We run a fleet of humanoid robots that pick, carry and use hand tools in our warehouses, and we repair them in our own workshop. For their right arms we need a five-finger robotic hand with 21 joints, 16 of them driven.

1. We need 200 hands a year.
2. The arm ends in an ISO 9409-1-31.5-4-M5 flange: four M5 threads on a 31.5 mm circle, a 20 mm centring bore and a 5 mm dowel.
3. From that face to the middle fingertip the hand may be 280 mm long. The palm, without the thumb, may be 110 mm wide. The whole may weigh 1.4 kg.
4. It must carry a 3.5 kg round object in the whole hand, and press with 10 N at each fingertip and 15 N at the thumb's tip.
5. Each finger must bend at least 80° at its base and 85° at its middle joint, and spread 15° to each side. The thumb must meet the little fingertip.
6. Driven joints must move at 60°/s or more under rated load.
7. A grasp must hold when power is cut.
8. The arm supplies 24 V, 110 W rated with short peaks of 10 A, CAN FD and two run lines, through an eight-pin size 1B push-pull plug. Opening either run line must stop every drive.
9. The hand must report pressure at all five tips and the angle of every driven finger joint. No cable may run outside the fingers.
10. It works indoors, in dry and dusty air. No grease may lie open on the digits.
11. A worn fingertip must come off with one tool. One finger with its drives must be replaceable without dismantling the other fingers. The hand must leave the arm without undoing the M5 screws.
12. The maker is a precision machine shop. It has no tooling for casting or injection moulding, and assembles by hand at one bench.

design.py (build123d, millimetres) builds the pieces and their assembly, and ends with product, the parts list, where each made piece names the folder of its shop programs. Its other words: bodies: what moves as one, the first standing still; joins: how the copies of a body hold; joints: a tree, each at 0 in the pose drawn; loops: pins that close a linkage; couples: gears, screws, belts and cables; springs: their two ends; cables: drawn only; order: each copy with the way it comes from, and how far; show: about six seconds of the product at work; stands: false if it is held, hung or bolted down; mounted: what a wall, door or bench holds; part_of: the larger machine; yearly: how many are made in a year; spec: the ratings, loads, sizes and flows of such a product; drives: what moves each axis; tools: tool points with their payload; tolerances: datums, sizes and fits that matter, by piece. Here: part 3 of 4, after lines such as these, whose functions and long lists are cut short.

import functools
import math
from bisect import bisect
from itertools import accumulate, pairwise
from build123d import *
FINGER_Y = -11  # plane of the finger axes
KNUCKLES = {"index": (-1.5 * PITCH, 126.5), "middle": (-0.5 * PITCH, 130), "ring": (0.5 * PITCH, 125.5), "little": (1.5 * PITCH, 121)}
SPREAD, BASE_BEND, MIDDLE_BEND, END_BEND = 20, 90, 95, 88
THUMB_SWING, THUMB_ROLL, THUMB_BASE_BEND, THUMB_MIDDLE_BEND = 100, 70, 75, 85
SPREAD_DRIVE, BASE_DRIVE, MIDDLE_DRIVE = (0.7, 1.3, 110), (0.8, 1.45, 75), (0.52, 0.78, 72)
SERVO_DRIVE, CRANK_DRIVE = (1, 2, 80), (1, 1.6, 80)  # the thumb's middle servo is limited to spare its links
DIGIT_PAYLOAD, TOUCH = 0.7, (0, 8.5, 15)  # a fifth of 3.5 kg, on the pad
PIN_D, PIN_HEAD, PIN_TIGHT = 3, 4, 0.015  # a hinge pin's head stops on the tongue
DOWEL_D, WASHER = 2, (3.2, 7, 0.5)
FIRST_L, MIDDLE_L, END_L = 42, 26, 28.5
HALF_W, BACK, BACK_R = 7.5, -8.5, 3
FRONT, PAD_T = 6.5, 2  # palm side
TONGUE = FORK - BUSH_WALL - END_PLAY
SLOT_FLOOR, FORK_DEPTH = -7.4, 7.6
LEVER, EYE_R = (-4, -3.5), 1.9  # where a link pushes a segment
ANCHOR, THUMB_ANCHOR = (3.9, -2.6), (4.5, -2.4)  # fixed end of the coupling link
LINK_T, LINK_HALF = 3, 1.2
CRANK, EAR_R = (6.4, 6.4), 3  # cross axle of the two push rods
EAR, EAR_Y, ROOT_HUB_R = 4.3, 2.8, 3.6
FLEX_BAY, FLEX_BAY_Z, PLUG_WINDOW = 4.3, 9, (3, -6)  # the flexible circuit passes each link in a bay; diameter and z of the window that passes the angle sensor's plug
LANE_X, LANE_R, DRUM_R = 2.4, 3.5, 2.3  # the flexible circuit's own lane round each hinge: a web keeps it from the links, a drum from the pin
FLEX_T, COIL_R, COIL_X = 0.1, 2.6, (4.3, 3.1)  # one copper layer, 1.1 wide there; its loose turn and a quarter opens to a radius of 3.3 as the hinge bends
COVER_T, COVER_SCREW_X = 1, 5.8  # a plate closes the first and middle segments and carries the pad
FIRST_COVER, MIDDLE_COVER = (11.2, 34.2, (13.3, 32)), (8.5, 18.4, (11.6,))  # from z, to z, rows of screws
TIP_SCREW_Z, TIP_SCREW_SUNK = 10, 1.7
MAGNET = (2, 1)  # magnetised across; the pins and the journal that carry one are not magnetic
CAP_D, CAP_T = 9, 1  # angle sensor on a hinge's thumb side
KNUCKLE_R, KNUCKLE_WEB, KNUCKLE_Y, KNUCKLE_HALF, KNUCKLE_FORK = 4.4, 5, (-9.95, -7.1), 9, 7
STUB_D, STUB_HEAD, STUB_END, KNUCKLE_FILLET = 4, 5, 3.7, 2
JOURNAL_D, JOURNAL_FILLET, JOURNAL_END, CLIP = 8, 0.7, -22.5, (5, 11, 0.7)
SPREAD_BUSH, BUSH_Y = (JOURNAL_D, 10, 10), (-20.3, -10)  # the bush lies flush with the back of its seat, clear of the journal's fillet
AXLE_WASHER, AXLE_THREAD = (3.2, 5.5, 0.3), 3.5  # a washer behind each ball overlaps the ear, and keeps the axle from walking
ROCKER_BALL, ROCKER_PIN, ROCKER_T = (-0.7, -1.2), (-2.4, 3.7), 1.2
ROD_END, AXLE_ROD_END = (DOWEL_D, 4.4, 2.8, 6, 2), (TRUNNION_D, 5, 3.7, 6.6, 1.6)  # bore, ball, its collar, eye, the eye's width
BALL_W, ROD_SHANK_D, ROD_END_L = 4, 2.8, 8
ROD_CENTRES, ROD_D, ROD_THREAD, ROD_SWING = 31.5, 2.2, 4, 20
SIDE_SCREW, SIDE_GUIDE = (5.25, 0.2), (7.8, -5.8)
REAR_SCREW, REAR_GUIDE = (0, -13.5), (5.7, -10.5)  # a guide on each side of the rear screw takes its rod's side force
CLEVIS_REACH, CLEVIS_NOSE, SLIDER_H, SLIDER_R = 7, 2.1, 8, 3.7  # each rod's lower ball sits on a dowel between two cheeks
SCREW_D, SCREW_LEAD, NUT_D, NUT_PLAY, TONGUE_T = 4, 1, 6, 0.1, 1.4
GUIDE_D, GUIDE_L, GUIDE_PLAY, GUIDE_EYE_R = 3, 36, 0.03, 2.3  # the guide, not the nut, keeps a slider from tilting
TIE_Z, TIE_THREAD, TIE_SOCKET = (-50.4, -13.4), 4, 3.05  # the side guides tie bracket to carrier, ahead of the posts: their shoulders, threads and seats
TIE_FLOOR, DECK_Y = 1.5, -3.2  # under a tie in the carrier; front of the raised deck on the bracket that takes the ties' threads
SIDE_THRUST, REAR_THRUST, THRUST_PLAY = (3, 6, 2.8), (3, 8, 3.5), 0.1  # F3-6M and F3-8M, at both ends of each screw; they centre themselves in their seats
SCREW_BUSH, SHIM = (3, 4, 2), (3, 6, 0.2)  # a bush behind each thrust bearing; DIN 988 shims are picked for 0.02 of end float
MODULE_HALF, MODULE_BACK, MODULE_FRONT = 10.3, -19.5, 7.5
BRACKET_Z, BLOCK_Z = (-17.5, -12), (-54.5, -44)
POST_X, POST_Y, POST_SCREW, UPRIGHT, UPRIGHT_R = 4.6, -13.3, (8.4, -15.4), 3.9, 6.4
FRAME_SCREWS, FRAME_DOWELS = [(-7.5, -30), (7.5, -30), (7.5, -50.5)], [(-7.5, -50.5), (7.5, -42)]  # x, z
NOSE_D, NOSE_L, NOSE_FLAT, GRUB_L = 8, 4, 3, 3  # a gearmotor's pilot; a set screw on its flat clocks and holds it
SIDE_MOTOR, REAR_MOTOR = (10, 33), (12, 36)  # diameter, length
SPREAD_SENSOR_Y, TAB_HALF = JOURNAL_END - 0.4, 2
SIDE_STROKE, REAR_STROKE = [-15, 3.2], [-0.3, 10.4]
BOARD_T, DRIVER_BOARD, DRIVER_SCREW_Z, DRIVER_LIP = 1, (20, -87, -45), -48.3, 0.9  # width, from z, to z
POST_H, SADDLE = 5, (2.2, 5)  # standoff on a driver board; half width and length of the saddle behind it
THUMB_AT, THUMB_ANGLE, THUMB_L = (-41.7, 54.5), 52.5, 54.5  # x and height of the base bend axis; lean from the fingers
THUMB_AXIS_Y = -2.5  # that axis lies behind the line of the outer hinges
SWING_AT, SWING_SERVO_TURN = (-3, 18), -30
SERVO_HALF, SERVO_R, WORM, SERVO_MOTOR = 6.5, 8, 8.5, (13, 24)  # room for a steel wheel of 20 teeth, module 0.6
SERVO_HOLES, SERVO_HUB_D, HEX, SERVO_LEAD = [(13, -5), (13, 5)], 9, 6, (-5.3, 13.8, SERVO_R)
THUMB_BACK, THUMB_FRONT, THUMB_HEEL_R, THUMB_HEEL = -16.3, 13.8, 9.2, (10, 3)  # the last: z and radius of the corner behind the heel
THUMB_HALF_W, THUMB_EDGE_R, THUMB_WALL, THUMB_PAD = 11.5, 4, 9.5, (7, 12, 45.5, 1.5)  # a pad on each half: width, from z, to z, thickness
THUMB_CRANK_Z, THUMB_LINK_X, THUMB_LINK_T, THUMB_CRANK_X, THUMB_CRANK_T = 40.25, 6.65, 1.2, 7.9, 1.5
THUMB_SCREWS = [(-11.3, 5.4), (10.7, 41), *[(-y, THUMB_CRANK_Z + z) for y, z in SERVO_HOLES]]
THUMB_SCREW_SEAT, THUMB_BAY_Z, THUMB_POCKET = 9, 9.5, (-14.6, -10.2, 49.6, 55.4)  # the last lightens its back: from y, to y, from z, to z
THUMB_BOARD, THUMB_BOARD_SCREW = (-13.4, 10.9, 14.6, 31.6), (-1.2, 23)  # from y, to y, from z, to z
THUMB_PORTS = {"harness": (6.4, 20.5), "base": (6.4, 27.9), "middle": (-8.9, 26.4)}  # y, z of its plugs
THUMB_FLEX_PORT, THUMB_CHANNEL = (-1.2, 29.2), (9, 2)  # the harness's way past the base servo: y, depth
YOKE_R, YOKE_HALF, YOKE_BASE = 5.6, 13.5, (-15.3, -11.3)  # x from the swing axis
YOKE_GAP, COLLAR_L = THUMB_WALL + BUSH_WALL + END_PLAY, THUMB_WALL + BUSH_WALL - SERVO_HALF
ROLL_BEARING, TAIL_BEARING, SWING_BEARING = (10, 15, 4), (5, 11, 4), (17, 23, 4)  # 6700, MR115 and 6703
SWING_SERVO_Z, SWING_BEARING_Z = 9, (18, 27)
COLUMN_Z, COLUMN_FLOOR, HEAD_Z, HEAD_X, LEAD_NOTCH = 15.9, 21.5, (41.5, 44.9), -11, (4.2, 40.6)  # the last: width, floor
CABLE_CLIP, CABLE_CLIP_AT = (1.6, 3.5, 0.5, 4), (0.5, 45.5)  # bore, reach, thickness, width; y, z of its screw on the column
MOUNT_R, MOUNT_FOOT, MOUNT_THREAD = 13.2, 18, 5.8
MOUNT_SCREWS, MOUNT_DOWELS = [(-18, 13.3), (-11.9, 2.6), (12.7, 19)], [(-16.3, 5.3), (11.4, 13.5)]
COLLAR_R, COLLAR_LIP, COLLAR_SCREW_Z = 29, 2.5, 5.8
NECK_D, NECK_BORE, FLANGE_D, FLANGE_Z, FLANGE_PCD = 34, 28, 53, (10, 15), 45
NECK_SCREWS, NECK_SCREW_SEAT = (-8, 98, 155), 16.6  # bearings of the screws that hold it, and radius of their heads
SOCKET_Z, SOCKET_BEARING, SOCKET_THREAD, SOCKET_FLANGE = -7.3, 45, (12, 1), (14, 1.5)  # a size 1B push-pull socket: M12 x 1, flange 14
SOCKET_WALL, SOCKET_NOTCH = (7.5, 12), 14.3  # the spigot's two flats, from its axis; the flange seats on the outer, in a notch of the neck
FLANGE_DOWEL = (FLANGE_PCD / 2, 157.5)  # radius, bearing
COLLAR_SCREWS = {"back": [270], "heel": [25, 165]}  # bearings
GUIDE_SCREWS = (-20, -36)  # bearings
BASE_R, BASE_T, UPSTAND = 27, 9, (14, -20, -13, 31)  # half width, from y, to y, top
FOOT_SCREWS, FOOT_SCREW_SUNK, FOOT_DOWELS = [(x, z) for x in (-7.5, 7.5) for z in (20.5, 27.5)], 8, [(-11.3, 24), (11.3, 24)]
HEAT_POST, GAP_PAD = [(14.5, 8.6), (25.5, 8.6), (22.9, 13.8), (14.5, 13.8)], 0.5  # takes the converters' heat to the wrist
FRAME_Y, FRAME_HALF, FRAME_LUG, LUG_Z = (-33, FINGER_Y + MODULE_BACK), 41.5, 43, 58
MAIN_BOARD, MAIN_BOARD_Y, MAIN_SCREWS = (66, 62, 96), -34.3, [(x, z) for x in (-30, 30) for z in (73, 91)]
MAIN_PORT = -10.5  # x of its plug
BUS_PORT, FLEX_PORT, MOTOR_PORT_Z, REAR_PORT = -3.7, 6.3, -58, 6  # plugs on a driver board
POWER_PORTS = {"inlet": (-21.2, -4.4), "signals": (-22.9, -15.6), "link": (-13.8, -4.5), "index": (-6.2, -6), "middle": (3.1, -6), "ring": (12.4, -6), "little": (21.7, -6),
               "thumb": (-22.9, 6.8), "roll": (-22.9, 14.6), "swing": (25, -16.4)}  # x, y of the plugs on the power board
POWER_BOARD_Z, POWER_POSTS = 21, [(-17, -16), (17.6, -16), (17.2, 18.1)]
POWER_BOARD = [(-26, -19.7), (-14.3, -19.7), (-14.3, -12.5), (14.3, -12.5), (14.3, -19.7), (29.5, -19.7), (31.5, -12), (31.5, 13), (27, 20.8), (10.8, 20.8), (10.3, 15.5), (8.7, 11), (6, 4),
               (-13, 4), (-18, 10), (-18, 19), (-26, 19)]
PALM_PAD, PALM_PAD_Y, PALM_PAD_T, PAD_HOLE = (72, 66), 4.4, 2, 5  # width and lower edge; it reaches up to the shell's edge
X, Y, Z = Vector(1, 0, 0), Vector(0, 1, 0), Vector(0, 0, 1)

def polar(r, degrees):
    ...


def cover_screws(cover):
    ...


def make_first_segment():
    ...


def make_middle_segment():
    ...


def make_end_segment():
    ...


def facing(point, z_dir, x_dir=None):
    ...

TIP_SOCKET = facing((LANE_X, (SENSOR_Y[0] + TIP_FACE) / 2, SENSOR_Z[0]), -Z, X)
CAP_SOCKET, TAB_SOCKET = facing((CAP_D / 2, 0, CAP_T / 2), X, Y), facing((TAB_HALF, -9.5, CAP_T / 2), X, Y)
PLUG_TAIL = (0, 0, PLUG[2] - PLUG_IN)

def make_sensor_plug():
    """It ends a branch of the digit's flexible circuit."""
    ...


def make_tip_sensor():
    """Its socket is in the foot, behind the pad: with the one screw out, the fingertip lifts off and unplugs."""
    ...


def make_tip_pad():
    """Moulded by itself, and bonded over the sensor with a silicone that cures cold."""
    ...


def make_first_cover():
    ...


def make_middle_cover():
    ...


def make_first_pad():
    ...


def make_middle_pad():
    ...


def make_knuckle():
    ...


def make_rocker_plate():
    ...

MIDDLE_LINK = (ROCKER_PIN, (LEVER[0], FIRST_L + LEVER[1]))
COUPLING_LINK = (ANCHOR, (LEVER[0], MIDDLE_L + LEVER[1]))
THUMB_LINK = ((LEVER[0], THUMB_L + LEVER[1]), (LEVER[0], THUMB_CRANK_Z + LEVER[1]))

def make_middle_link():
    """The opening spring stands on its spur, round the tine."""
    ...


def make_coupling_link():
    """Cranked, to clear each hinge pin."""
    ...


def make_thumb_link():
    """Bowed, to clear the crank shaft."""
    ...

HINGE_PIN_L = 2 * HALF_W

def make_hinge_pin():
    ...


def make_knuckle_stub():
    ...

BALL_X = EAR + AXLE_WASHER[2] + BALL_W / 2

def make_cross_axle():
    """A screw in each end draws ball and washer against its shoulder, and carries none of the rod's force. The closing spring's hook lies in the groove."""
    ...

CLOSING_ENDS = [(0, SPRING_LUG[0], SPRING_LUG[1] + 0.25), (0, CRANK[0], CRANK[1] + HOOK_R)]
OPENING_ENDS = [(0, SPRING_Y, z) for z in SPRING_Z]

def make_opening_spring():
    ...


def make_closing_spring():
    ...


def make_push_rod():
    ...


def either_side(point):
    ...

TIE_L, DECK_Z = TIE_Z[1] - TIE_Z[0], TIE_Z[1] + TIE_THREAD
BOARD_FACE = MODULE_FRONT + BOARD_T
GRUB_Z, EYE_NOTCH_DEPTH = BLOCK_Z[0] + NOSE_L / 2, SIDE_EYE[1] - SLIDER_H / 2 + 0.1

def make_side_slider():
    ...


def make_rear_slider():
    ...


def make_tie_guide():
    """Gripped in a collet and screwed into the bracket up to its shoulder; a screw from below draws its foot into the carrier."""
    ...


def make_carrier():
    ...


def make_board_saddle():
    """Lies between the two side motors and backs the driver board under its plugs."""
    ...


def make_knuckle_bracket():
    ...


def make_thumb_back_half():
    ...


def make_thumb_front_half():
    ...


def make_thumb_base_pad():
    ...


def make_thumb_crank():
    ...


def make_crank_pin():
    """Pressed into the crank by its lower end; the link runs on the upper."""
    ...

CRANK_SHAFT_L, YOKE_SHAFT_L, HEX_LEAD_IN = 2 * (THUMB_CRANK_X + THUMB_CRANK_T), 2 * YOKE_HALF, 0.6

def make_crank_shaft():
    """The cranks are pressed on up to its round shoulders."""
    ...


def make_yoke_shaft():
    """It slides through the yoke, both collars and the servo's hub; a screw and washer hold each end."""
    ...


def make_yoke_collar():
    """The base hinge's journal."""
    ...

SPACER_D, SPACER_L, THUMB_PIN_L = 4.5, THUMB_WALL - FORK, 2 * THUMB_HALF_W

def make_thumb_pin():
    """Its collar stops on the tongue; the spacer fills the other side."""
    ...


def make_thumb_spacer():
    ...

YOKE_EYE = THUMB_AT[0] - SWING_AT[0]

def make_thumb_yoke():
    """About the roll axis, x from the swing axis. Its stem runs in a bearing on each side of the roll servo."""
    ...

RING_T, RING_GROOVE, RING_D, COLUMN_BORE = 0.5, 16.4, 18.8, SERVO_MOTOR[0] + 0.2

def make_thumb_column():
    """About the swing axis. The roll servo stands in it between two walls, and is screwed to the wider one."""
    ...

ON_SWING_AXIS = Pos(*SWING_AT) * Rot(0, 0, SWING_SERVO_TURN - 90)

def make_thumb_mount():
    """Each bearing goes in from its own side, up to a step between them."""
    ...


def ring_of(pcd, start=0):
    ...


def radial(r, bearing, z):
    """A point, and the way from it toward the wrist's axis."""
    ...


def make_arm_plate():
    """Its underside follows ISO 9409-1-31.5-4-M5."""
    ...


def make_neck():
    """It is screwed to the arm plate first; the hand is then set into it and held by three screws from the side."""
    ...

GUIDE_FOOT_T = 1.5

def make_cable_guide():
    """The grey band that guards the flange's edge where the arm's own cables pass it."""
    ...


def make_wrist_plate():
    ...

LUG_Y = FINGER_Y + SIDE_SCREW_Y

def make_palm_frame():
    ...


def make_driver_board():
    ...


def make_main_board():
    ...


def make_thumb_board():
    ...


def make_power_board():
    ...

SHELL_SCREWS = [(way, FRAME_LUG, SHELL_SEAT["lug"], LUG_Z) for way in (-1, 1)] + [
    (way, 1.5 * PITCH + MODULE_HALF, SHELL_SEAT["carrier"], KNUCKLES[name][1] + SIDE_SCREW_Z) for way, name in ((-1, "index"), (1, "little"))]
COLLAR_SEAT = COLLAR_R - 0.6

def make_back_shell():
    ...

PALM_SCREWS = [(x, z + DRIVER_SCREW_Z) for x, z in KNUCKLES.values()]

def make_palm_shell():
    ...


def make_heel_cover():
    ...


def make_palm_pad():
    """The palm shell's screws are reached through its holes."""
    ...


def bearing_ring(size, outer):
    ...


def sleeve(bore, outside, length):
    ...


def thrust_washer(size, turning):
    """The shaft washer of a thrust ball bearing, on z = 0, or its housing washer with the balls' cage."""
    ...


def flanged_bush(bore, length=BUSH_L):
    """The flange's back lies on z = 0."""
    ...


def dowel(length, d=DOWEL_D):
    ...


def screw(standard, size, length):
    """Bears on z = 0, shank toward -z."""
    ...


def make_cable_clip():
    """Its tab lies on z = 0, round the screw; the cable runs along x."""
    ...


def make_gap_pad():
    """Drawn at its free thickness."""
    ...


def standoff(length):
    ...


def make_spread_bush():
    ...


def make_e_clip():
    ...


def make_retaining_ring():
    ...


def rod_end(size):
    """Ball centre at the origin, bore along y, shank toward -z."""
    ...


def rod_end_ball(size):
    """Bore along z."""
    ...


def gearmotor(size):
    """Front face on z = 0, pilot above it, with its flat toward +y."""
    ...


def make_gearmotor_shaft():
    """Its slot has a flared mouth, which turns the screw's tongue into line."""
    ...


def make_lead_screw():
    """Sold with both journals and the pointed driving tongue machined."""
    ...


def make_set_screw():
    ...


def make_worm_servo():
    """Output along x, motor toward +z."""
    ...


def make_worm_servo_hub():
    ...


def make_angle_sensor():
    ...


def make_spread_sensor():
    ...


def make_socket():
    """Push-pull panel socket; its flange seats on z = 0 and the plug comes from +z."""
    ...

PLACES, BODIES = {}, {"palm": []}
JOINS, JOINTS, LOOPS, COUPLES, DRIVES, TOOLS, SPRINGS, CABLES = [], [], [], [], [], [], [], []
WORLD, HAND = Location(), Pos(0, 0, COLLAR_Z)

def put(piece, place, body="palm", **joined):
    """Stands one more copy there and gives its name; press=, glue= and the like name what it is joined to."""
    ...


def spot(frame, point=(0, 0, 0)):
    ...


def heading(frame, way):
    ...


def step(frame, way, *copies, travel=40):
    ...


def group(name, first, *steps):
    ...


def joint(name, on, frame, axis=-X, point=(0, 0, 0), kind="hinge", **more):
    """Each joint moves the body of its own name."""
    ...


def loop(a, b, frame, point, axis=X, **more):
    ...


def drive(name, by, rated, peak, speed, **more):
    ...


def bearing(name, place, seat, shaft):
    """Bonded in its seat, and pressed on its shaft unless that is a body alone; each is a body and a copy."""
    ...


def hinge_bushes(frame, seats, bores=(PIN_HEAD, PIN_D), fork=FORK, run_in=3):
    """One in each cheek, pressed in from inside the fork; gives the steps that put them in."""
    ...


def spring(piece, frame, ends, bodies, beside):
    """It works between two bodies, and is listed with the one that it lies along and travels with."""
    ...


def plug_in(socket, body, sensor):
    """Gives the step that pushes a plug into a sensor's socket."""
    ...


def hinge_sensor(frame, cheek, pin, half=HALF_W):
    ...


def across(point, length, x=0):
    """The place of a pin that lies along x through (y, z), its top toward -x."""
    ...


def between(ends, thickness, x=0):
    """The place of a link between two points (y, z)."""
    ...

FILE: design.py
def cover_on(which, frame, cover, body):
    """Gives the steps that close a segment with its cover and pad."""
    face = frame * facing((0, FRONT, 0), Y, -X)
    plate = put(f"{which} cover", face, body)
    screws = [put("Pan screw M1.6x4", face * Pos(x, z, COVER_T), body) for x, z in cover_screws(cover)]
    return [step(frame, Y, plate), step(frame, Y, *screws), step(frame, Y, put(f"{which} pad", face * Pos(0, 0, COVER_T), body, glue=plate))]


def outer_segments(name, frame, base, anchor, **bend):
    """Middle and end segment of a finger or the thumb; the frame stands on the middle hinge."""
    middle_body, end_body, link_body, tip = f"{name} middle", f"{name} end", f"{name} coupling link", frame * Pos(0, 0, MIDDLE_L)
    middle, end = (middle_body, put("Middle segment", frame, middle_body)), (end_body, put("End segment", tip, end_body))
    sensor = put("Tip sensor", tip, end_body)
    pad = put("Thumb tip pad" if name == "thumb" else "Tip pad", tip, end_body, glue=sensor)
    tip_screw = put("Cap screw M1.6x6", tip * facing((0, BACK + TIP_SCREW_SUNK, TIP_SCREW_Z), -Y), end_body)
    lever_pin = put("Dowel 2x10", tip * across(LEVER, 10), end_body, press=end[1])
    coupling = put("Coupling link", frame * between((anchor, COUPLING_LINK[1]), LINK_T), link_body)
    pin = (end_body, put("Hinge pin", tip * across((0, 0), HINGE_PIN_L), end_body, press=end[1]))
    joint(middle_body, base, frame, **bend)
    joint(end_body, middle_body, tip, range=[0, END_BEND])
    joint(link_body, base, frame, point=(0, *anchor))
    loop(link_body, end_body, tip, (0, *LEVER))
    TOOLS.append({"on": pad, "at": spot(tip, TOUCH), "payload_kg": DIGIT_PAYLOAD})
    steps = [group(f"{name} pad", [sensor], step(frame, Y, pad), plug_in(tip * TIP_SOCKET, end_body, sensor)),
             group(f"{name} middle segment", [middle[1]], *hinge_bushes(tip, [middle] * 2)),
             {"put": [end[1]]}, step(frame, Y, f"@{name} pad"), step(frame, -Y, tip_screw), step(frame, Y, coupling), step(frame, -X, lever_pin),
             step(frame, -Z, f"@{name} middle segment", travel=60), step(frame, -X, pin[1]), *cover_on("Middle", frame, MIDDLE_COVER, middle_body)]
    return middle, end, steps


def push_rod(name, frame, top, bottom, upper_end, upper, lower):
    """A rod with a ball end at each end; upper and lower are the bodies that hold the balls."""
    up = (top - bottom).normalized()
    rod = put("Push rod", frame * facing((top + bottom) / 2, up), name)
    ends = [(put(piece, frame * facing(centre, way, X.cross(way)), name), put(f"{piece} ball", frame * facing(centre, X), body))
            for piece, centre, way, body in ((upper_end, top, up, upper), ("Rod end", bottom, -up, lower))]
    joint(name, lower, frame, up, bottom, "ball", range={axis: [-ROD_SWING, ROD_SWING] for axis in ("tilt", "lean", "turn")})
    loop(name, upper, frame, top, up, type="ball")
    return ends[0][1], ends[1][1], group(name, [rod], step(frame, up, *ends[0]), step(frame, -up, *ends[1]))


def hanging(top, x, y):
    """The lower end of a push rod whose ball runs on the line (x, y)."""
    return Vector(x, y, top.Z - math.sqrt(ROD_CENTRES ** 2 - (top.X - x) ** 2 - (top.Y - y) ** 2))


def screw_axis(name, frame, screw_at, piece, turn, z, stroke, motor, size, carrier, bracket):
    """Gearmotor, lead screw between two thrust bearings and two bushes, nut and slider."""
    slider_body, screw_body, axis, out = f"{name} slider", f"{name} screw", frame * Pos(*screw_at), Y if screw_at[0] else -Y
    slider = put(piece, axis * Pos(0, 0, z) * turn, slider_body)
    nut = put("Lead nut", axis * Pos(0, 0, z - SLIDER_H / 2), slider_body, glue=slider)
    lead_screw, shim = put("Lead screw", axis, screw_body), put("Shim", axis * Pos(0, 0, BRACKET_Z[0] - SHIM[2]), screw_body)
    case = put(motor, axis * facing((0, 0, BLOCK_Z[0]), Z, out.cross(Z)))
    shaft = put(f"{motor} shaft", axis * Pos(0, 0, BLOCK_Z[0]), screw_body)
    grub = put("Set screw M2x3", axis * facing(out * (NOSE_FLAT + GRUB_L) + Z * GRUB_Z, out))
    bushes, bearings = [], []
    for face, way, seat in ((BLOCK_Z[1], -1, carrier), (BRACKET_Z[0], 1, bracket)):
        end, kind = axis * facing((0, 0, face), way * Z), f"Thrust bearing {size[0]}x{size[1]}"
        bushes.append(step(frame, -way * Z, put("Screw bush", end * Pos(0, 0, size[2]), press=seat)))
        bearings.append(step(frame, Z, put(f"{kind} housing washer", end), put(f"{kind} shaft washer", end, screw_body)))
    joint(slider_body, "palm", axis, Z, (0, 0, z), "slide", range=stroke)
    joint(screw_body, "palm", axis, Z)
    COUPLES.append({"follows": screw_body, "drive": slider_body, "ratio": -360 / SCREW_LEAD, "between": [lead_screw, nut], "unit": True})
    return {"slider": slider, "motor": (case, shaft), "in the bracket": bushes[1], "in the carrier": [bushes[0], bearings[0]],
            "under the carrier": [step(frame, -Z, case, shaft), step(frame, out, grub)],
            "screw": group(screw_body, [lead_screw, nut], step(frame, Z, slider), step(frame, Z, shim), bearings[1])}

def finger(name):
    """A whole finger on its drive module; gives the steps that build it."""
    x, z = KNUCKLES[name]
    f = HAND * Pos(x, FINGER_Y, z)
    pip, spread, base, rocker = f * Pos(0, 0, FIRST_L), f"{name} spread", f"{name} base", f"{name} rocker"
    carrier, bracket = put("Carrier", f), put("Knuckle bracket", f)
    knuckle, first = (spread, put("Knuckle", f, spread)), (base, put("First segment", f, base))
    joint(spread, "palm", f, Y, range=[-SPREAD, SPREAD], after={base: 0, f"{name} middle": 0})
    joint(base, spread, f, range=[0, BASE_BEND], after={spread: 0, f"{name} middle": 0})
    middle, end, tip_steps = outer_segments(name, pip, base, ANCHOR, range=[0, MIDDLE_BEND], after={spread: 0, base: 0})

    axle = put("Cross axle", f * facing((0, *CRANK), X), base, press=first[1])
    stubs = [(base, put("Knuckle stub", f * facing((way * STUB_END, 0, 0), way * X), base, press=first[1])) for way in (-1, 1)]
    pin = (middle[0], put("Hinge pin", pip * across((0, 0), HINGE_PIN_L), middle[0], press=middle[1]))
    anchor = put("Dowel 2x14", pip * across(ANCHOR, 14), base, press=first[1])
    lever_pin = put("Dowel 2x10", pip * across(LEVER, 10), middle[0], press=middle[1])
    plates = [put("Rocker plate", f * facing((u, 0, 0), X, Y), rocker) for u in (-BALL_W / 2 - ROCKER_T, BALL_W / 2)]
    rocker_pins = [put("Dowel 2x6", f * across(p, 6), rocker, press=plates) for p in (ROCKER_PIN, ROCKER_BALL)]
    middle_link = put("Middle link", f * between(MIDDLE_LINK, LINK_T), f"{name} middle link")
    joint(rocker, base, f, point=(0, *CRANK))
    joint(f"{name} middle link", middle[0], pip, point=(0, *LEVER))
    loop(f"{name} middle link", rocker, f, (0, *ROCKER_PIN))
    opening = spring("Opening spring", f, OPENING_ENDS, (f"{name} middle link", base), f"{name} middle link")
    closing = spring("Closing spring", f, CLOSING_ENDS, ("palm", base), f"{name} left rod")

    axes, rod_steps = [], []
    for way, label in ((-1, f"{name} left"), (1, f"{name} right")):
        top, ear, slider = Vector(way * BALL_X, *CRANK), f * facing((way * EAR, *CRANK), way * X), f"{label} slider"
        bottom = hanging(top, top.X, SIDE_SCREW[1] + CLEVIS_REACH)
        axes.append(screw_axis(label, f, (way * SIDE_SCREW[0], SIDE_SCREW[1]), "Side slider", Rot(0, 90 - 90 * way, 0), bottom.Z, SIDE_STROKE, "Gearmotor 10", SIDE_THRUST, carrier, bracket))
        _, ball, rod = push_rod(f"{label} rod", f, top, bottom, "Axle rod end", base, slider)
        rod_steps += [rod, step(f, way * X, put("Axle washer", ear, base)),
                      step(f, way * X, f"@{label} rod") | {"turn": {"at": spot(f, top), "axis": heading(f, X), "angle": 25}},  # onto the axle, then swung into the clevis
                      step(f, way * X, put("Dowel 2x6", f * across((bottom.Y, bottom.Z), 6, bottom.X), slider, press=[axes[-1]["slider"], ball])),
                      step(f, way * X, put("Pan screw M2x3", ear * Pos(0, 0, AXLE_WASHER[2] + BALL_W), base))]
    top = Vector(0, *ROCKER_BALL)
    bottom = hanging(top, 0, REAR_SCREW[1] + CLEVIS_REACH)
    axes.append(screw_axis(f"{name} rear", f, REAR_SCREW, "Rear slider", Location(), bottom.Z, REAR_STROKE, "Gearmotor 12", REAR_THRUST, carrier, bracket))
    upper_ball, lower_ball, rear_rod = push_rod(f"{name} rear rod", f, top, bottom, "Rod end", rocker, f"{name} rear slider")
    clevis_pin = put("Dowel 2x6", f * across((bottom.Y, bottom.Z), 6), f"{name} rear slider", press=[axes[2]["slider"], lower_ball])
    JOINS.append([rocker_pins[1], upper_ball, "press"])
    # The two side motors work together, alike to bend and opposed to spread; each drive names one of them
    drive(spread, axes[0]["motor"], *SPREAD_DRIVE, **{"with": base})
    drive(base, axes[1]["motor"], *BASE_DRIVE, **{"with": spread})
    drive(middle[0], axes[2]["motor"], *MIDDLE_DRIVE, **{"with": base})

    bush = put("Spread bush", f * facing((0, BUSH_Y[0], 0), Y), press=bracket)
    clip = put("E-clip", f * facing((0, BUSH_Y[0] - 0.07, 0), -Y, -X), spread, snap=knuckle[1])
    magnet = put("Magnet", f * facing((0, JOURNAL_END, 0), Y), spread, glue=knuckle[1])
    tab = f * facing((0, SPREAD_SENSOR_Y, 0), -Y, X)
    sensor = put("Spread sensor", tab, glue=bracket)
    guides = [put("Guide rod", f * Pos(*p, BRACKET_Z[1] - GUIDE_L), glue=carrier) for p in either_side(REAR_GUIDE)]
    ties = [put("Tie guide", f * Pos(*p, TIE_Z[0])) for p in either_side(SIDE_GUIDE)]
    tie_screws = [put("Cap screw M2x5", f * facing((*p, TIE_Z[0] - TIE_FLOOR), -Z)) for p in either_side(SIDE_GUIDE)]
    dowels = [put("Dowel 2x6", f * facing((u, MODULE_BACK - 2, v), Y), press=carrier) for u, v in FRAME_DOWELS]
    bracket_screws = [put("Cap screw M2x10", f * Pos(*p, BRACKET_Z[1])) for p in either_side(POST_SCREW)]
    saddle = put("Board saddle", f * Pos(0, 0, DRIVER_BOARD[1] + 0.5), glue=[axis["motor"][0] for axis in axes[:2]])  # a dab of silicone, which peels off
    driver = put("Driver board", f * facing((0, MODULE_FRONT, 0), Y, -X))
    post = put("Standoff 5", f * facing((0, BOARD_FACE, DRIVER_SCREW_Z), Y, X))

    digit = {"group": f"{name} digit", "steps": [
        rear_rod,
        group(rocker, [plates[0]], step(f, X, *rocker_pins), step(f, X, f"@{name} rear rod"), step(f, X, middle_link), step(f, X, plates[1]), step(f, Z, opening)),
        group(f"{name} first segment", [first[1]], *hinge_bushes(pip, [first] * 2)),
        group(f"{name} knuckle", [knuckle[1]], *hinge_bushes(f, [knuckle] * 2, [STUB_HEAD] * 2, KNUCKLE_FORK), step(f, -Y, magnet)),
        *tip_steps, step(f, -Z, f"@{rocker}", travel=90), step(f, -X, lever_pin),
        {"put": [f"@{name} first segment"], "path": [[0, 0, -9], [0, -25, 0]]},
        step(f, -X, pin[1]), step(f, -X, anchor), step(f, -X, axle), step(f, -Y, f"@{name} knuckle"), step(f, -X, stubs[0][1]), step(f, X, stubs[1][1]),
        *hinge_sensor(pip, first, pin), *hinge_sensor(f, knuckle, stubs[0], KNUCKLE_HALF), *cover_on("First", f, FIRST_COVER, base)]}
    head = group(f"{name} head", [bracket], step(f, -Y, bush), *[axis["in the bracket"] for axis in axes], step(f, Y, f"@{name} digit", travel=50),
                 step(f, Z, clip), step(f, -Y, sensor), plug_in(tab * TAB_SOCKET, "palm", sensor), step(f, -Z, f"@{name} rear screw"), step(f, -X, clevis_pin), step(f, -Z, *ties, travel=45))
    return {"group": name, "steps": [
        digit, *[axis["screw"] for axis in axes], head, {"put": [carrier]}, *[s for axis in axes for s in axis["in the carrier"]], step(f, Z, *guides, travel=45),
        *[step(f, Z, f"@{name} {which} screw", travel=45) for which in ("left", "right")], step(f, Z, f"@{name} head", travel=45), step(f, Z, *bracket_screws), step(f, -Z, *tie_screws),
        *[s for axis in axes for s in axis["under the carrier"]], *rod_steps, step(f, Y, closing), step(f, -Y, *dowels),
        step(f, Y, saddle), step(f, Y, driver), step(f, Y, post)]}


def servo(name, place, hub_place, case_body, hub_body, rating=SERVO_DRIVE):
    by = put("Worm servo", place, case_body), put("Worm servo hub", hub_place, hub_body)
    drive(name, by, *rating)
    return by


POST = HAND * Pos(*SWING_AT)  # on the swing axis
SWING_SERVO = HAND * ON_SWING_AXIS * facing((0, 0, SWING_SERVO_Z), Y, Z)
ROLL = POST * Pos(0, WORM, THUMB_AT[1])
THUMB_ROOT = ROLL * Pos(YOKE_EYE, 0, 0)
THUMB = THUMB_ROOT * Rot(0, -THUMB_ANGLE, 0) * Rot(0, 0, -90) * Pos(0, -THUMB_AXIS_Y, 0)


def thumb():
    """Gives the steps that build the thumb and stand it on the wrist plate."""
    t, swing, roll, base, crank = THUMB, "thumb swing", "thumb roll", "thumb base", "thumb crank"
    root, pip, hub = t * Pos(0, THUMB_AXIS_Y, 0), t * Pos(0, 0, THUMB_L), t * Pos(0, 0, THUMB_CRANK_Z)
    mount, column, yoke = ("palm", put("Thumb mount", HAND)), (swing, put("Thumb column", POST, swing)), (roll, put("Thumb yoke", ROLL, roll))
    halves = [(base, put(f"Thumb {which} half", t, base)) for which in ("front", "back")]
    joint(swing, "palm", POST, -Z, range=[0, THUMB_SWING])
    joint(roll, swing, ROLL, -X, range=[0, THUMB_ROLL])
    joint(base, roll, root, range=[0, THUMB_BASE_BEND])
    middle, end, tip_steps = outer_segments("thumb", pip, base, THUMB_ANCHOR, range=[0, THUMB_MIDDLE_BEND])

    lever = Vector(0, *LEVER)
    swing_servo = servo(swing, SWING_SERVO, POST * Pos(0, 0, SWING_SERVO_Z), "palm", swing)
    roll_servo = servo(roll, ROLL * Rot(180, 0, 0), ROLL * facing((0, 0, 0), X, Y), swing, roll)
    base_servo = servo(base, root, THUMB_ROOT * facing((0, 0, 0), Y, X), base, roll)
    middle_servo = servo(middle[0], hub * Rot(180, 0, 0), hub * facing((0, 0, 0), X, lever), base, crank, CRANK_DRIVE)
    crank_shaft = put("Crank shaft", hub * facing((0, 0, 0), X, lever), crank)
    cranks = [put("Thumb crank", hub * facing((way * CRANK_SHAFT_L / 2, 0, 0), -way * X, lever), crank, press=crank_shaft) for way in (-1, 1)]
    crank_pins = [put("Crank pin", hub * facing((way * CRANK_SHAFT_L / 2, *LEVER), -way * X), crank, press=arm) for way, arm in zip((-1, 1), cranks)]
    links = [put("Thumb link", t * between(THUMB_LINK, THUMB_LINK_T, way * (THUMB_LINK_X + THUMB_LINK_T / 2)), f"thumb {which} link") for way, which in ((-1, "front"), (1, "back"))]
    joint(crank, base, hub)
    for which in ("front", "back"):
        joint(f"thumb {which} link", middle[0], pip, point=(0, *LEVER))
        loop(f"thumb {which} link", crank, hub, (0, *LEVER))
    pin = put("Thumb pin", pip * across((0, 0), THUMB_PIN_L), middle[0], press=middle[1])
    spacer = put("Thumb spacer", pip * facing((TONGUE, 0, 0), X), middle[0])
    lever_pin = put("Dowel 2x16", pip * across(LEVER, 16), middle[0], press=middle[1])
    anchor = put("Dowel 2x20", pip * across(THUMB_ANCHOR, 20), base, press=halves[0][1])
    seats = hinge_bushes(pip, halves, [PIN_D] * 2, THUMB_WALL, THUMB_HALF_W + 1)
    housing_screws = [put("Cap screw M1.6x20", t * facing((-THUMB_SCREW_SEAT, y, z), -X), base) for y, z in THUMB_SCREWS]
    circuit = put("Thumb board", t * facing((-THUMB_WALL, 0, 0), X, Y), base)
    circuit_screw = put("Pan screw M2x3", t * facing((BOARD_T - THUMB_WALL, *THUMB_BOARD_SCREW), X), base)
    yoke_shaft = put("Yoke shaft", THUMB_ROOT * facing((0, -YOKE_HALF, 0), Y, X), roll, glue=yoke[1])
    journals, shaft_ends, pads = [], [], []
    for way, (_, half) in zip((-1, 1), halves):
        bush = put(f"Flanged bush {SERVO_HUB_D}", root * facing((way * THUMB_WALL, 0, 0), -way * X), base, press=half)
        collar = put("Yoke collar", THUMB_ROOT * facing((0, -way * (SERVO_HALF + COLLAR_L), 0), way * Y, X), roll)
        journals.append([step(t, way * X, bush), step(t, way * X, collar)])
        face = root * facing((way * YOKE_HALF, 0, 0), way * X)
        shaft_ends += [step(t, way * X, put("Washer M3", face, roll)), step(t, way * X, put("Button screw M3x6", face * Pos(0, 0, WASHER[2]), roll))]
        pads.append(put("Thumb base pad", t * facing((way * (THUMB_PAD[0] / 2 + 0.2), THUMB_FRONT, sum(THUMB_PAD[1:3]) / 2), Y, X), base, glue=half))
    for (_, hub_copy), shaft in zip((swing_servo, roll_servo, base_servo, middle_servo), (column[1], yoke[1], yoke_shaft, crank_shaft)):
        JOINS.append([hub_copy, shaft, "glue"])  # a retaining compound that parts cold takes up the hexagons' play
    roll_bearing, tail_bearing = [bearing(name, ROLL * facing((-way * HEAD_X, 0, 0), -way * X), column, yoke) for way, name in ((-1, "Bearing 6700"), (1, "Bearing MR115"))]
    roll_screws = [put("Cap screw M1.6x16", ROLL * facing((SERVO_HALF, -y, z), X), swing) for y, z in SERVO_HOLES]
    end_screw = put("Button screw M3x6", ROLL * facing((-HEAD_X, 0, 0), X), roll)
    swing_bearings = [bearing("Bearing 6703", POST * Pos(0, 0, z), mount, column) for z in SWING_BEARING_Z]
    ring = put("Retaining ring", POST * Pos(0, 0, SWING_BEARING_Z[0] - RING_T - 0.02), swing, snap=column[1])
    wall = POST * facing((HEAD_X, *CABLE_CLIP_AT), -X, -Y)
    clip, clip_screw = put("Cable clip", wall, swing), put("Pan screw M2x4", wall * Pos(0, 0, CABLE_CLIP[2]), swing)
    mount_screws = [put("Cap screw M2.5x14", HAND * Pos(x, y, MOUNT_FOOT)) for x, y in MOUNT_SCREWS]

    digit = {"group": "thumb digit", "steps": [
        group("thumb front", [halves[0][1]], seats[0], *journals[0], step(t, X, anchor), step(t, X, circuit), step(t, X, circuit_screw)),
        group("thumb back", [halves[1][1]], seats[1], *journals[1]),
        group("front crank", [cranks[0]], step(t, -X, crank_pins[0])), group("back crank", [cranks[1]], step(t, X, crank_pins[1])),
        group("thumb yoke", [yoke[1]], step(WORLD, X, *roll_bearing)),
        *tip_steps, step(t, -X, pin), step(t, -X, lever_pin), step(t, -X, links[0]),
        step(t, -X, "@front crank"), step(t, X, crank_shaft), step(t, X, *middle_servo), step(t, X, spacer, links[1]), step(t, X, "@back crank"),
        step(t, -X, "@thumb front"), step(t, X, *base_servo), step(t, X, "@thumb back"), step(t, -X, *housing_screws), step(t, Y, *pads),
        step(WORLD, X, "@thumb yoke", travel=60), step(WORLD, Y, yoke_shaft), *shaft_ends]}
    # The column stands head down on the anvil, and each bearing is pressed on by its inner ring
    return [digit, group("thumb", [column[1]], step(WORLD, -Z, *swing_bearings[1]), step(WORLD, -Z, mount[1]), step(WORLD, -Z, *swing_bearings[0]), step(WORLD, -Z, ring)),
            step(WORLD, Z, *swing_servo), step(WORLD, Z, "@thumb", travel=60), step(WORLD, Z, *mount_screws, travel=80),
            step(WORLD, X, *tail_bearing), step(WORLD, Z, *roll_servo, travel=50), step(WORLD, X, *roll_screws), step(WORLD, -X, "@thumb digit", travel=60), step(WORLD, X, end_screw),
            {"put": [clip], "path": [[-1, 0, 0], [0, -30, 0]]}, step(WORLD, -X, clip_screw, travel=8)]


def wrist():
    plate, (mouth, inward) = put("Wrist plate", HAND), radial(SOCKET_WALL[1], SOCKET_BEARING, SOCKET_Z)
    return [{"put": [plate]}, step(WORLD, -Vector(inward), put("Socket", HAND * facing(mouth, -Vector(inward)))),
            step(WORLD, Z, *[put("Dowel 2x6", HAND * Pos(x, y, BASE_T - 3.5), press=plate) for x, y in MOUNT_DOWELS]),
            step(WORLD, -Y, *[put("Dowel 2x10", HAND * facing((x, UPSTAND[1] - 4, z), Y), press=plate) for x, z in FOOT_DOWELS])]


def onto_the_arm():
    """Plate and neck are bolted to the arm from above, and the finished hand is set into the neck."""
    plate = put("Arm plate", WORLD)
    pin = put("Dowel 2x10", Pos(*polar(*FLANGE_DOWEL), FLANGE_Z[0] - 6), press=plate)
    flange_screws = [put("Cap screw M3x12", Pos(x, y, FLANGE_Z[1])) for x, y in ring_of(FLANGE_PCD)]
    guide_screws = [put("Pan screw M2x5", Pos(*polar(FLANGE_PCD / 2, bearing), FLANGE_Z[1] + GUIDE_FOOT_T)) for bearing in GUIDE_SCREWS]
    steps = [group("arm plate", [plate], step(WORLD, Z, pin), step(WORLD, Z, put("Neck", WORLD)), step(WORLD, Z, *flange_screws),
                   step(WORLD, Z, put("Cable guide", WORLD)), step(WORLD, Z, *guide_screws)), step(WORLD, -Z, "@arm plate")]
    for head, inward in (radial(NECK_SCREW_SEAT, bearing, SOCKET_Z) for bearing in NECK_SCREWS):
        steps.append(step(WORLD, -Vector(inward), put("Countersunk screw M3x8", HAND * facing(head, -Vector(inward)))))
    return steps


def power_supply():
    posts = [put("Standoff 12", HAND * Pos(x, y, BASE_T)) for x, y in POWER_POSTS]
    screws = [put("Pan screw M2x4", HAND * Pos(x, y, POWER_BOARD_Z + BOARD_T)) for x, y in POWER_POSTS]
    pad = put("Gap pad", HAND * Pos(0, 0, POWER_BOARD_Z - GAP_PAD), glue="Wrist plate-1")
    circuit = put("Power board", HAND * Pos(0, 0, POWER_BOARD_Z))
    return [step(WORLD, Z, *posts, pad, travel=80), {"put": [circuit], "path": [[0, 0, 14], [0, -60, 0]]}, step(WORLD, Z, *screws, travel=80)]


def palm():
    steps = [*[finger(name) for name in KNUCKLES], {"put": [put("Palm frame", HAND)]}]
    for name, (x, z) in KNUCKLES.items():
        screws = [put("Countersunk screw M2x6", HAND * facing((x + u, FRAME_Y[0], z + v), -Y)) for u, v in FRAME_SCREWS]
        steps += [step(WORLD, Y, f"@{name}", travel=60), step(WORLD, -Y, *screws)]
    board_screws = [put("Pan screw M2x4", HAND * facing((x, MAIN_BOARD_Y - BOARD_T, z), -Y)) for x, z in MAIN_SCREWS]
    steps += [step(WORLD, -Y, put("Main board", HAND * facing((0, MAIN_BOARD_Y, 0), -Y, X))), step(WORLD, -Y, *board_screws)]
    foot_screws = [put("Cap screw M3x12", HAND * facing((x, FRAME_Y[0] + FOOT_SCREW_SUNK, z), -Y)) for x, z in FOOT_SCREWS]
    return [{"group": "palm", "steps": steps}, step(WORLD, -Y, "@palm", travel=80), step(WORLD, -Y, *foot_screws)]


def covers():
    shell = put("Palm shell", HAND)
    pad = put("Palm pad", HAND * facing((0, PALM_PAD_Y + PALM_PAD_T, 0), -Y, X), glue=shell)
    steps = [group("palm shell", [shell], step(WORLD, Y, pad)), step(WORLD, Z, "@palm shell", travel=190),
             step(WORLD, Y, *[put("Countersunk screw M2x5", HAND * facing((x, PALM_PAD_Y, z), Y)) for x, z in PALM_SCREWS]),
             step(WORLD, Y, put("Heel cover", HAND), travel=60), step(WORLD, -Y, put("Back shell", HAND), travel=60)]
    for bearing in sum(COLLAR_SCREWS.values(), []):
        way = Vector(*polar(1, bearing))
        steps.append(step(WORLD, way, put("Button screw M2.5x6", HAND * facing((*polar(COLLAR_SEAT, bearing), COLLAR_SCREW_Z), way))))
    for way, _, seat, z in SHELL_SCREWS:
        steps.append(step(WORLD, way * X, put("Button screw M2.5x8", HAND * facing((way * seat, LUG_Y, z), way * X))))
    return steps


def cable(d, finish, *points):
    """Through (body, frame, point), in a smooth curve; a fourth entry is the direction there."""
    spots = [Vector(spot(frame, point)) for _, frame, point, *_ in points]
    legs = [(b - a).normalized() for a, b in zip(spots, spots[1:])]
    ways = [heading(frame, *way) if way else heading(WORLD, a + b) for (_, frame, _, *way), a, b in zip(points, [legs[0], *legs], [*legs, legs[-1]])]
    CABLES.append({"d": d, "finish": finish, "through": [[body, spot(WORLD, p), way] for (body, *_), p, way in zip(points, spots, ways)]})


def run(body, frame, *points):
    return [(body, frame, point) for point in points]


def hinge_coil(frame, outer, inner):
    """A turn and a quarter round the drum, from the outer segment to the inner. Bending unwinds it, so its curve never reverses."""
    bearings, (x0, x1) = {outer: (405, 350, 295, 235), inner: (125, 65, 10, -45)}, COIL_X
    return [(body, frame, (x0 + (x1 - x0) * (a + 45) / 450, *polar(COIL_R, a)), Vector(0, *polar(1, a - 90))) for body in bearings for a in bearings[body]]


def tip_flex(name, pip):
    """From the pressure array's plug to below the middle hinge. Between the coils it is stuck down."""
    base, middle, end, tip, x, ledge = f"{name} base", f"{name} middle", f"{name} end", pip * Pos(0, 0, MIDDLE_L), COIL_X[1], FLEX_T - LANE_R
    return [(end, tip * TIP_SOCKET, PLUG_TAIL, Z), *hinge_coil(tip, end, middle), *[(middle, pip, (x, ledge, z), -Z) for z in (MIDDLE_L - FLEX_BAY_Z, FLEX_BAY_Z)],
            *hinge_coil(pip, middle, base)]


def finger_wiring(name, x, z):
    f, base, spread, face, edge = HAND * Pos(x, FINGER_Y, z), f"{name} base", f"{name} spread", BOARD_FACE, DRIVER_BOARD[1]
    (u, v), top, plug = POWER_PORTS[name], POWER_BOARD_Z + BOARD_T, x + BUS_PORT
    cable(2, "black rubber", *run("palm", HAND, (u, v, top), (u, v, top + 6.5), ((u + plug) / 2, v / 4 + 1, (top + z + edge) / 2 + 2)),
          *run("palm", f, (BUS_PORT, face + 1.1, edge - 1.5), (BUS_PORT, face + 1.1, edge + 0.5)))
    for u, v in either_side(SIDE_SCREW):
        end = BLOCK_Z[0] - SIDE_MOTOR[1]
        cable(0.3, "amber plastic", *run("palm", f, (u, v, end), (u, v + 0.3, end - 1), (u, 5, end - 2.2), (u, face + 2.6, edge - 0.5), (u, face + 2.6, edge + 5),
                                         (u, face + 2, MOTOR_PORT_Z - 8), (u, face + 1.2, MOTOR_PORT_Z - 1), (u, face + 1.2, MOTOR_PORT_Z)))
    end = BLOCK_Z[0] - REAR_MOTOR[1]
    cable(0.3, "amber plastic", *run("palm", f, (3, -10.5, end), (3.2, -9, end - 1.2), (REAR_PORT, 6, end - 0.5), (REAR_PORT, face + 1, edge - 1), (REAR_PORT, face + 1.2, edge + 3)))
    # One flexible circuit, made in one piece with its three branches; each of its five ends is a plug
    pip, floor, deck, flank, port = f * Pos(0, 0, FIRST_L), SLOT_FLOOR + 0.15, DECK_Z + 0.2, MODULE_HALF + 0.15, DRIVER_BOARD[2] - 3.5
    at_middle, at_deck = (base, f, (0.9, floor, 32.6)), ("palm", f, (5.4, -8.6, deck))
    cable(FLEX_T, "amber plastic", *tip_flex(name, pip), *run(base, f, (3.3, -4.4, 35.4), (2.3, -6.7, 34.2)), at_middle, *run(base, f, (0.6, floor, 29), (1.9, floor, 18), (2.2, floor, 9)),
          *run(spread, f, (2.3, -6.8, 4.5), (2.6, -6.8, -1.5), (3.4, -6, -4.6)),
          *run("palm", f, (4.3, -1.6, -6.2), (4.6, 1.8, -8.8), (4.6, -0.6, -11.2), (4.6, -3.2, deck + 0.1)), at_deck,  # a loop under the knuckle pays out for bend and spread
          *run("palm", f, (8, -11.4, deck), (9, -11.6, -12), (9, -12, -18)), *[("palm", f, (8.6, POST_Y + 0.15, z), -Z) for z in (-22, -40)],  # stuck to the post, clear of the sliders
          *run("palm", f, (flank - 0.2, POST_Y + 0.4, -42.6), (flank, -11.8, -44.5), (flank, -8, port), (flank, 4, port), (flank, face, port),
               (9, face + 1.2, port), (FLEX_PORT, face + 1.2, port)))
    cap, tail = CAP_T / 2, -CAP_D / 2 - PLUG_TAIL[2]
    cable(FLEX_T, "amber plastic", (base, pip, (-HALF_W - cap, 0, tail), -Z), *run(base, pip, (-7, 0, tail - 1), (-4.4, -0.3, tail - 1), (-3.2, -3, tail - 1.8), (-2.4, -6.7, tail - 2.6)), at_middle)
    cable(FLEX_T, "amber plastic", (spread, f, (-KNUCKLE_HALF - cap, 0, tail), -Z), *run(spread, f, (-8.6, -0.8, tail - 0.7), (-8, -4, tail), (-5, -8.4, tail)),
          *run("palm", f, (-1, -9.3, -7.4), (2.6, -9.3, deck)), at_deck)
    cable(FLEX_T, "amber plastic", *run("palm", f, (3, SPREAD_SENSOR_Y - cap, -9.5), (4.3, SPREAD_SENSOR_Y, -9.4), (4.4, -19, deck), (4.4, -12, deck)), at_deck)


def thumb_wiring():
    """Each lead has its own plug. The two that cross the swing lie in loops under the heel cover, which pay out for it."""
    top, swing, base, face = POWER_BOARD_Z + BOARD_T + 0.9, "thumb swing", "thumb base", BOARD_T - THUMB_WALL + 0.9
    (x, y), (u, v, w) = POWER_PORTS["swing"], SERVO_LEAD
    cable(1.4, "black rubber", *run("palm", SWING_SERVO, SERVO_LEAD, (u, v, w + 19), (u, v, w + 23), (u + 2.4, v - 0.4, w + 25), (3, v - 0.4, w + 25.2)),
          *run("palm", HAND, (23, -17, 16.5), (x, y - 7, 20), (x, y - 3.5, top), (x, y - 1, top)))
    x, y = POWER_PORTS["roll"]
    cable(1.4, "black rubber", *run("palm", HAND, (x - 1, y, top), (x - 4, y, top + 0.2), (x - 7, y + 1.5, 27), (x - 3.5, y + 5, 30), (-19, 18.5, 31.4)),
          *run(swing, POST, (-7.6, -8.4, 33.4), (-5.8, -9.6, 37.5), (u, -8.4, 41.3), (u, -5.8, 43.6), (u, WORM - v, THUMB_AT[1] - w)))
    (x, y), (bore, reach, thickness, _), (port_y, port_z) = POWER_PORTS["thumb"], CABLE_CLIP, THUMB_PORTS["harness"]
    clip = [(HEAD_X - thickness - bore / 2, CABLE_CLIP_AT[0] + along, CABLE_CLIP_AT[1] - reach) for along in (-2, 2)]
    cable(bore, "black rubber", *run("palm", HAND, (x - 1, y, top), (x - 4.5, y, top + 0.2), (x - 10, y + 4, 27.5), (x - 8.5, y + 11.5, 32), (-24, 25, 33), (-17.5, 25.8, 33)),
          *run(swing, POST, (-12, -3, 33.8), (-10.2, -6.6, 36.6), (-11.6, -5.4, 40.3), *clip),
          *run(swing, POST, (-15, 5.5, 40.5), (-28, 4.5, 39.5)),  # a loop under the yoke pays out for roll and base bend
          *run(base, THUMB, (-8.3, 4.5, -15.5), *[(-SERVO_HALF - 1, THUMB_CHANNEL[0], z) for z in (-THUMB_HEEL_R, -4, 10, 13.6)], (face, port_y + 0.6, port_z - 3.6), (face, port_y, port_z - 1)))
    port_y, port_z = THUMB_PORTS["base"]
    cable(1.4, "black rubber", *run(base, THUMB, *[(u, v + THUMB_AXIS_Y, z) for z in (w, 29)], (u - 0.8, 10, 33.4), (face, port_y + 0.6, 33.2), (face, port_y, port_z + 1)))
    port_y, port_z = THUMB_PORTS["middle"]
    cable(1.4, "black rubber", *run(base, THUMB, *[(u, -v, z) for z in (THUMB_CRANK_Z - w, 24)], (u - 0.8, -12.6, 20.6), (face, port_y - 0.6, 21), (face, port_y, port_z - 1)))
    port_y, port_z = THUMB_FLEX_PORT
    cable(FLEX_T, "amber plastic", *tip_flex("thumb", THUMB * Pos(0, 0, THUMB_L)),
          *run(base, THUMB, (4, -0.6, THUMB_L - 4.6), (2, 0.4, THUMB_L - 5.6), (-4, 4.2, THUMB_L - 6.4), (-7, 5.4, THUMB_L - 7), (-7.2, 5.8, THUMB_CRANK_Z),
               (-7.2, 3, 34.6), (face, port_y, port_z + 2.5), (face, port_y, port_z)))


def wiring():
    for name, (x, z) in KNUCKLES.items():
        finger_wiring(name, x, z)
    thumb_wiring()
    top, edge = POWER_BOARD_Z + BOARD_T, POWER_BOARD[0][0]
    for port, d, (u, v) in (("inlet", 2.6, (-7.6, -5)), ("signals", 1.4, (-4.6, -6.4))):  # from the socket, up through the plate and round the board's edge
        y, z = POWER_PORTS[port][1], top + d / 2 + 0.1
        cable(d, "black rubber", *run("palm", HAND, (-1.8, -1.8, SOCKET_Z), (0.7 * u, 0.7 * v, SOCKET_Z + 2), (0.92 * u, 0.92 * v, 0), (u, v, 8.5), (u - 6, v - 2, 14),
                                      (-22, min(-5, y + 5), 16), (edge - 3.2, y + 0.5, 20), (edge - 1.2, y, z), (edge + 1, y, z)))
    (u, v), y = POWER_PORTS["link"], MAIN_BOARD_Y - BOARD_T - 1.1
    cable(2.2, "black rubber", *run("palm", HAND, (MAIN_PORT, y, MAIN_BOARD[1] + 0.5), (MAIN_PORT, y, MAIN_BOARD[1] - 2), (MAIN_PORT, -35.2, 43), (MAIN_PORT, -33.2, 37.3),
                                    (MAIN_PORT, -27, 34.8), (MAIN_PORT, -16, 34.4), (u, v, top + 6), (u, v, top)))


ORDER = [*wrist(), *thumb(), *power_supply(), *palm(), *covers(), *onto_the_arm()]
wiring()


def copies(name, piece):
    return [place * piece for place in PLACES[name]]


if __name__ == "__main__":
    assembly = Compound(children=[
        *copies("First segment", make_first_segment()),  # First segment
        *copies("Middle segment", make_middle_segment()),  # Middle segment
        *copies("End segment", make_end_segment()),  # End segment
        *copies("Tip pad", make_tip_pad()),  # Tip pad
        *copies("Thumb tip pad", make_tip_pad()),  # Thumb tip pad
        *copies("First cover", make_first_cover()),  # First cover
        *copies("Middle cover", make_middle_cover()),  # Middle cover
        *copies("First pad", make_first_pad()),  # First pad
        *copies("Middle pad", make_middle_pad()),  # Middle pad

        *copies("Thumb base pad", make_thumb_base_pad()),  # Thumb base pad
        *copies("Knuckle", make_knuckle()),  # Knuckle
        *copies("Rocker plate", make_rocker_plate()),  # Rocker plate
        *copies("Middle link", make_middle_link()),  # Middle link
        *copies("Coupling link", make_coupling_link()),  # Coupling link
        *copies("Thumb link", make_thumb_link()),  # Thumb link
        *copies("Hinge pin", make_hinge_pin()),  # Hinge pin
        *copies("Knuckle stub", make_knuckle_stub()),  # Knuckle stub
        *copies("Cross axle", make_cross_axle()),  # Cross axle
        *copies("Opening spring", make_opening_spring()),  # Opening spring
        *copies("Push rod", make_push_rod()),  # Push rod
        *copies("Side slider", make_side_slider()),  # Side slider
        *copies("Rear slider", make_rear_slider()),  # Rear slider
        *copies("Tie guide", make_tie_guide()),  # Tie guide
        *copies("Carrier", make_carrier()),  # Carrier
        *copies("Knuckle bracket", make_knuckle_bracket()),  # Knuckle bracket
        *copies("Board saddle", make_board_saddle()),  # Board saddle
        *copies("Thumb back half", make_thumb_back_half()),  # Thumb back half
        *copies("Thumb front half", make_thumb_front_half()),  # Thumb front half
        *copies("Thumb crank", make_thumb_crank()),  # Thumb crank
        *copies("Crank pin", make_crank_pin()),  # Crank pin
        *copies("Crank shaft", make_crank_shaft()),  # Crank shaft
        *copies("Yoke shaft", make_yoke_shaft()),  # Yoke shaft
        *copies("Yoke collar", make_yoke_collar()),  # Yoke collar
        *copies("Thumb pin", make_thumb_pin()),  # Thumb pin
        *copies("Thumb spacer", make_thumb_spacer()),  # Thumb spacer
        *copies("Thumb yoke", make_thumb_yoke()),  # Thumb yoke
        *copies("Thumb column", make_thumb_column()),  # Thumb column
        *copies("Thumb mount", make_thumb_mount()),  # Thumb mount
        *copies("Arm plate", make_arm_plate()),  # Arm plate
        *copies("Neck", make_neck()),  # Neck
        *copies("Cable guide", make_cable_guide()),  # Cable guide
        *copies("Wrist plate", make_wrist_plate()),  # Wrist plate
        *copies("Palm frame", make_palm_frame()),  # Palm frame
        *copies("Driver board", make_driver_board()),  # Driver board
        *copies("Main board", make_main_board()),  # Main board
        *copies("Power board", make_power_board()),  # Power board
        *copies("Thumb board", make_thumb_board()),  # Thumb board
        *copies("Back shell", make_back_shell()),  # Back shell
        *copies("Palm shell", make_palm_shell()),  # Palm shell
        *copies("Heel cover", make_heel_cover()),  # Heel cover
        *copies("Palm pad", make_palm_pad()),  # Palm pad
        *copies("Flanged bush 3", flanged_bush(PIN_D)),  # Flanged bush 3
        *copies("Flanged bush 4", flanged_bush(PIN_HEAD)),  # Flanged bush 4
        *copies("Flanged bush 5", flanged_bush(STUB_HEAD)),  # Flanged bush 5
        *copies("Flanged bush 9", flanged_bush(SERVO_HUB_D, COLLAR_L)),  # Flanged bush 9
        *copies("Thrust bearing 3x6 housing washer", thrust_washer(SIDE_THRUST, False)),  # Thrust bearing 3x6 housing washer
        *copies("Thrust bearing 3x6 shaft washer", thrust_washer(SIDE_THRUST, True)),  # Thrust bearing 3x6 shaft washer
        *copies("Thrust bearing 3x8 housing washer", thrust_washer(REAR_THRUST, False)),  # Thrust bearing 3x8 housing washer
        *copies("Thrust bearing 3x8 shaft washer", thrust_washer(REAR_THRUST, True)),  # Thrust bearing 3x8 shaft washer
        *copies("Screw bush", sleeve(*SCREW_BUSH)),  # Screw bush
        *copies("Closing spring", make_closing_spring()),  # Closing spring
        *copies("Shim", sleeve(*SHIM)),  # Shim
        *copies("Bearing 6700 outer ring", bearing_ring(ROLL_BEARING, True)),  # Bearing 6700 outer ring
        *copies("Bearing 6700 inner ring", bearing_ring(ROLL_BEARING, False)),  # Bearing 6700 inner ring
        *copies("Bearing MR115 outer ring", bearing_ring(TAIL_BEARING, True)),  # Bearing MR115 outer ring
        *copies("Bearing MR115 inner ring", bearing_ring(TAIL_BEARING, False)),  # Bearing MR115 inner ring
        *copies("Bearing 6703 outer ring", bearing_ring(SWING_BEARING, True)),  # Bearing 6703 outer ring
        *copies("Bearing 6703 inner ring", bearing_ring(SWING_BEARING, False)),  # Bearing 6703 inner ring
        *copies("Gearmotor 10", gearmotor(SIDE_MOTOR)),  # Gearmotor 10
        *copies("Gearmotor 10 shaft", make_gearmotor_shaft()),  # Gearmotor 10 shaft
        *copies("Gearmotor 12", gearmotor(REAR_MOTOR)),  # Gearmotor 12
        *copies("Gearmotor 12 shaft", make_gearmotor_shaft()),  # Gearmotor 12 shaft
        *copies("Lead screw", make_lead_screw()),  # Lead screw
        *copies("Lead nut", sleeve(SCREW_D + NUT_PLAY, NUT_D, SLIDER_H)),  # Lead nut
        *copies("Guide rod", dowel(GUIDE_L, GUIDE_D)),  # Guide rod
        *copies("Rod end", rod_end(ROD_END)),  # Rod end
        *copies("Rod end ball", rod_end_ball(ROD_END)),  # Rod end ball
        *copies("Axle rod end", rod_end(AXLE_ROD_END)),  # Axle rod end
        *copies("Axle rod end ball", rod_end_ball(AXLE_ROD_END)),  # Axle rod end ball
        *copies("Axle washer", sleeve(*AXLE_WASHER)),  # Axle washer
        *copies("Worm servo", make_worm_servo()),  # Worm servo
        *copies("Worm servo hub", make_worm_servo_hub()),  # Worm servo hub
        *copies("Spread bush", make_spread_bush()),  # Spread bush
        *copies("E-clip", make_e_clip()),  # E-clip
        *copies("Retaining ring", make_retaining_ring()),  # Retaining ring
        *copies("Magnet", dowel(MAGNET[1], MAGNET[0])),  # Magnet
        *copies("Angle sensor", make_angle_sensor()),  # Angle sensor
        *copies("Spread sensor", make_spread_sensor()),  # Spread sensor
        *copies("Tip sensor", make_tip_sensor()),  # Tip sensor
        *copies("Sensor plug", make_sensor_plug()),  # Sensor plug
        *copies("Cable clip", make_cable_clip()),  # Cable clip
        *copies("Gap pad", make_gap_pad()),  # Gap pad
        *copies("Socket", make_socket()),  # Socket
        *copies("Standoff 5", standoff(POST_H)),  # Standoff 5
        *copies("Standoff 12", standoff(POWER_BOARD_Z - BASE_T)),  # Standoff 12
        *copies("Washer M3", sleeve(*WASHER)),  # Washer M3
        *copies("Dowel 2x6", dowel(6)),  # Dowel 2x6
        *copies("Dowel 2x10", dowel(10)),  # Dowel 2x10
        *copies("Dowel 2x14", dowel(14)),  # Dowel 2x14
        *copies("Dowel 2x16", dowel(16)),  # Dowel 2x16
        *copies("Dowel 2x20", dowel(20)),  # Dowel 2x20
        *copies("Cap screw M1.6x6", screw("ISO4762", 1.6, 6)),  # Cap screw M1.6x6
        *copies("Cap screw M1.6x16", screw("ISO4762", 1.6, 16)),  # Cap screw M1.6x16
        *copies("Cap screw M1.6x20", screw("ISO4762", 1.6, 20)),  # Cap screw M1.6x20
        *copies("Cap screw M2x5", screw("ISO4762", 2, 5)),  # Cap screw M2x5
        *copies("Cap screw M2x10", screw("ISO4762", 2, 10)),  # Cap screw M2x10
        *copies("Cap screw M2.5x14", screw("ISO4762", 2.5, 14)),  # Cap screw M2.5x14
        *copies("Cap screw M3x12", screw("ISO4762", 3, 12)),  # Cap screw M3x12
        *copies("Set screw M2x3", make_set_screw()),  # Set screw M2x3
        *copies("Pan screw M1.6x4", screw("ISO7045", 1.6, 4)),  # Pan screw M1.6x4
        *copies("Pan screw M2x3", screw("ISO7045", 2, 3)),  # Pan screw M2x3
        *copies("Pan screw M2x4", screw("ISO7045", 2, 4)),  # Pan screw M2x4
        *copies("Pan screw M2x5", screw("ISO7045", 2, 5)),  # Pan screw M2x5
        *copies("Button screw M2.5x6", screw("ISO7380", 2.5, 6)),  # Button screw M2.5x6
        *copies("Button screw M2.5x8", screw("ISO7380", 2.5, 8)),  # Button screw M2.5x8
        *copies("Button screw M3x6", screw("ISO7380", 3, 6)),  # Button screw M3x6
        *copies("Countersunk screw M2x5", screw("ISO10642", 2, 5)),  # Countersunk screw M2x5
        *copies("Countersunk screw M2x6", screw("ISO10642", 2, 6)),  # Countersunk screw M2x6
        *copies("Countersunk screw M3x8", screw("ISO10642", 3, 8)),  # Countersunk screw M3x8
    ])

ALU, SOFT_ALU, BAR, SHEET = "aluminium 7075-T6", "aluminium 6061-T6", "stainless steel 303", "stainless steel 304"
BLACK, GREY, BARE, STEEL, PAINT, MASK = "#1b1c1f anodised aluminium", "#77777a anodised aluminium", "aluminium", "stainless steel", "#34343a paint", "green plastic"
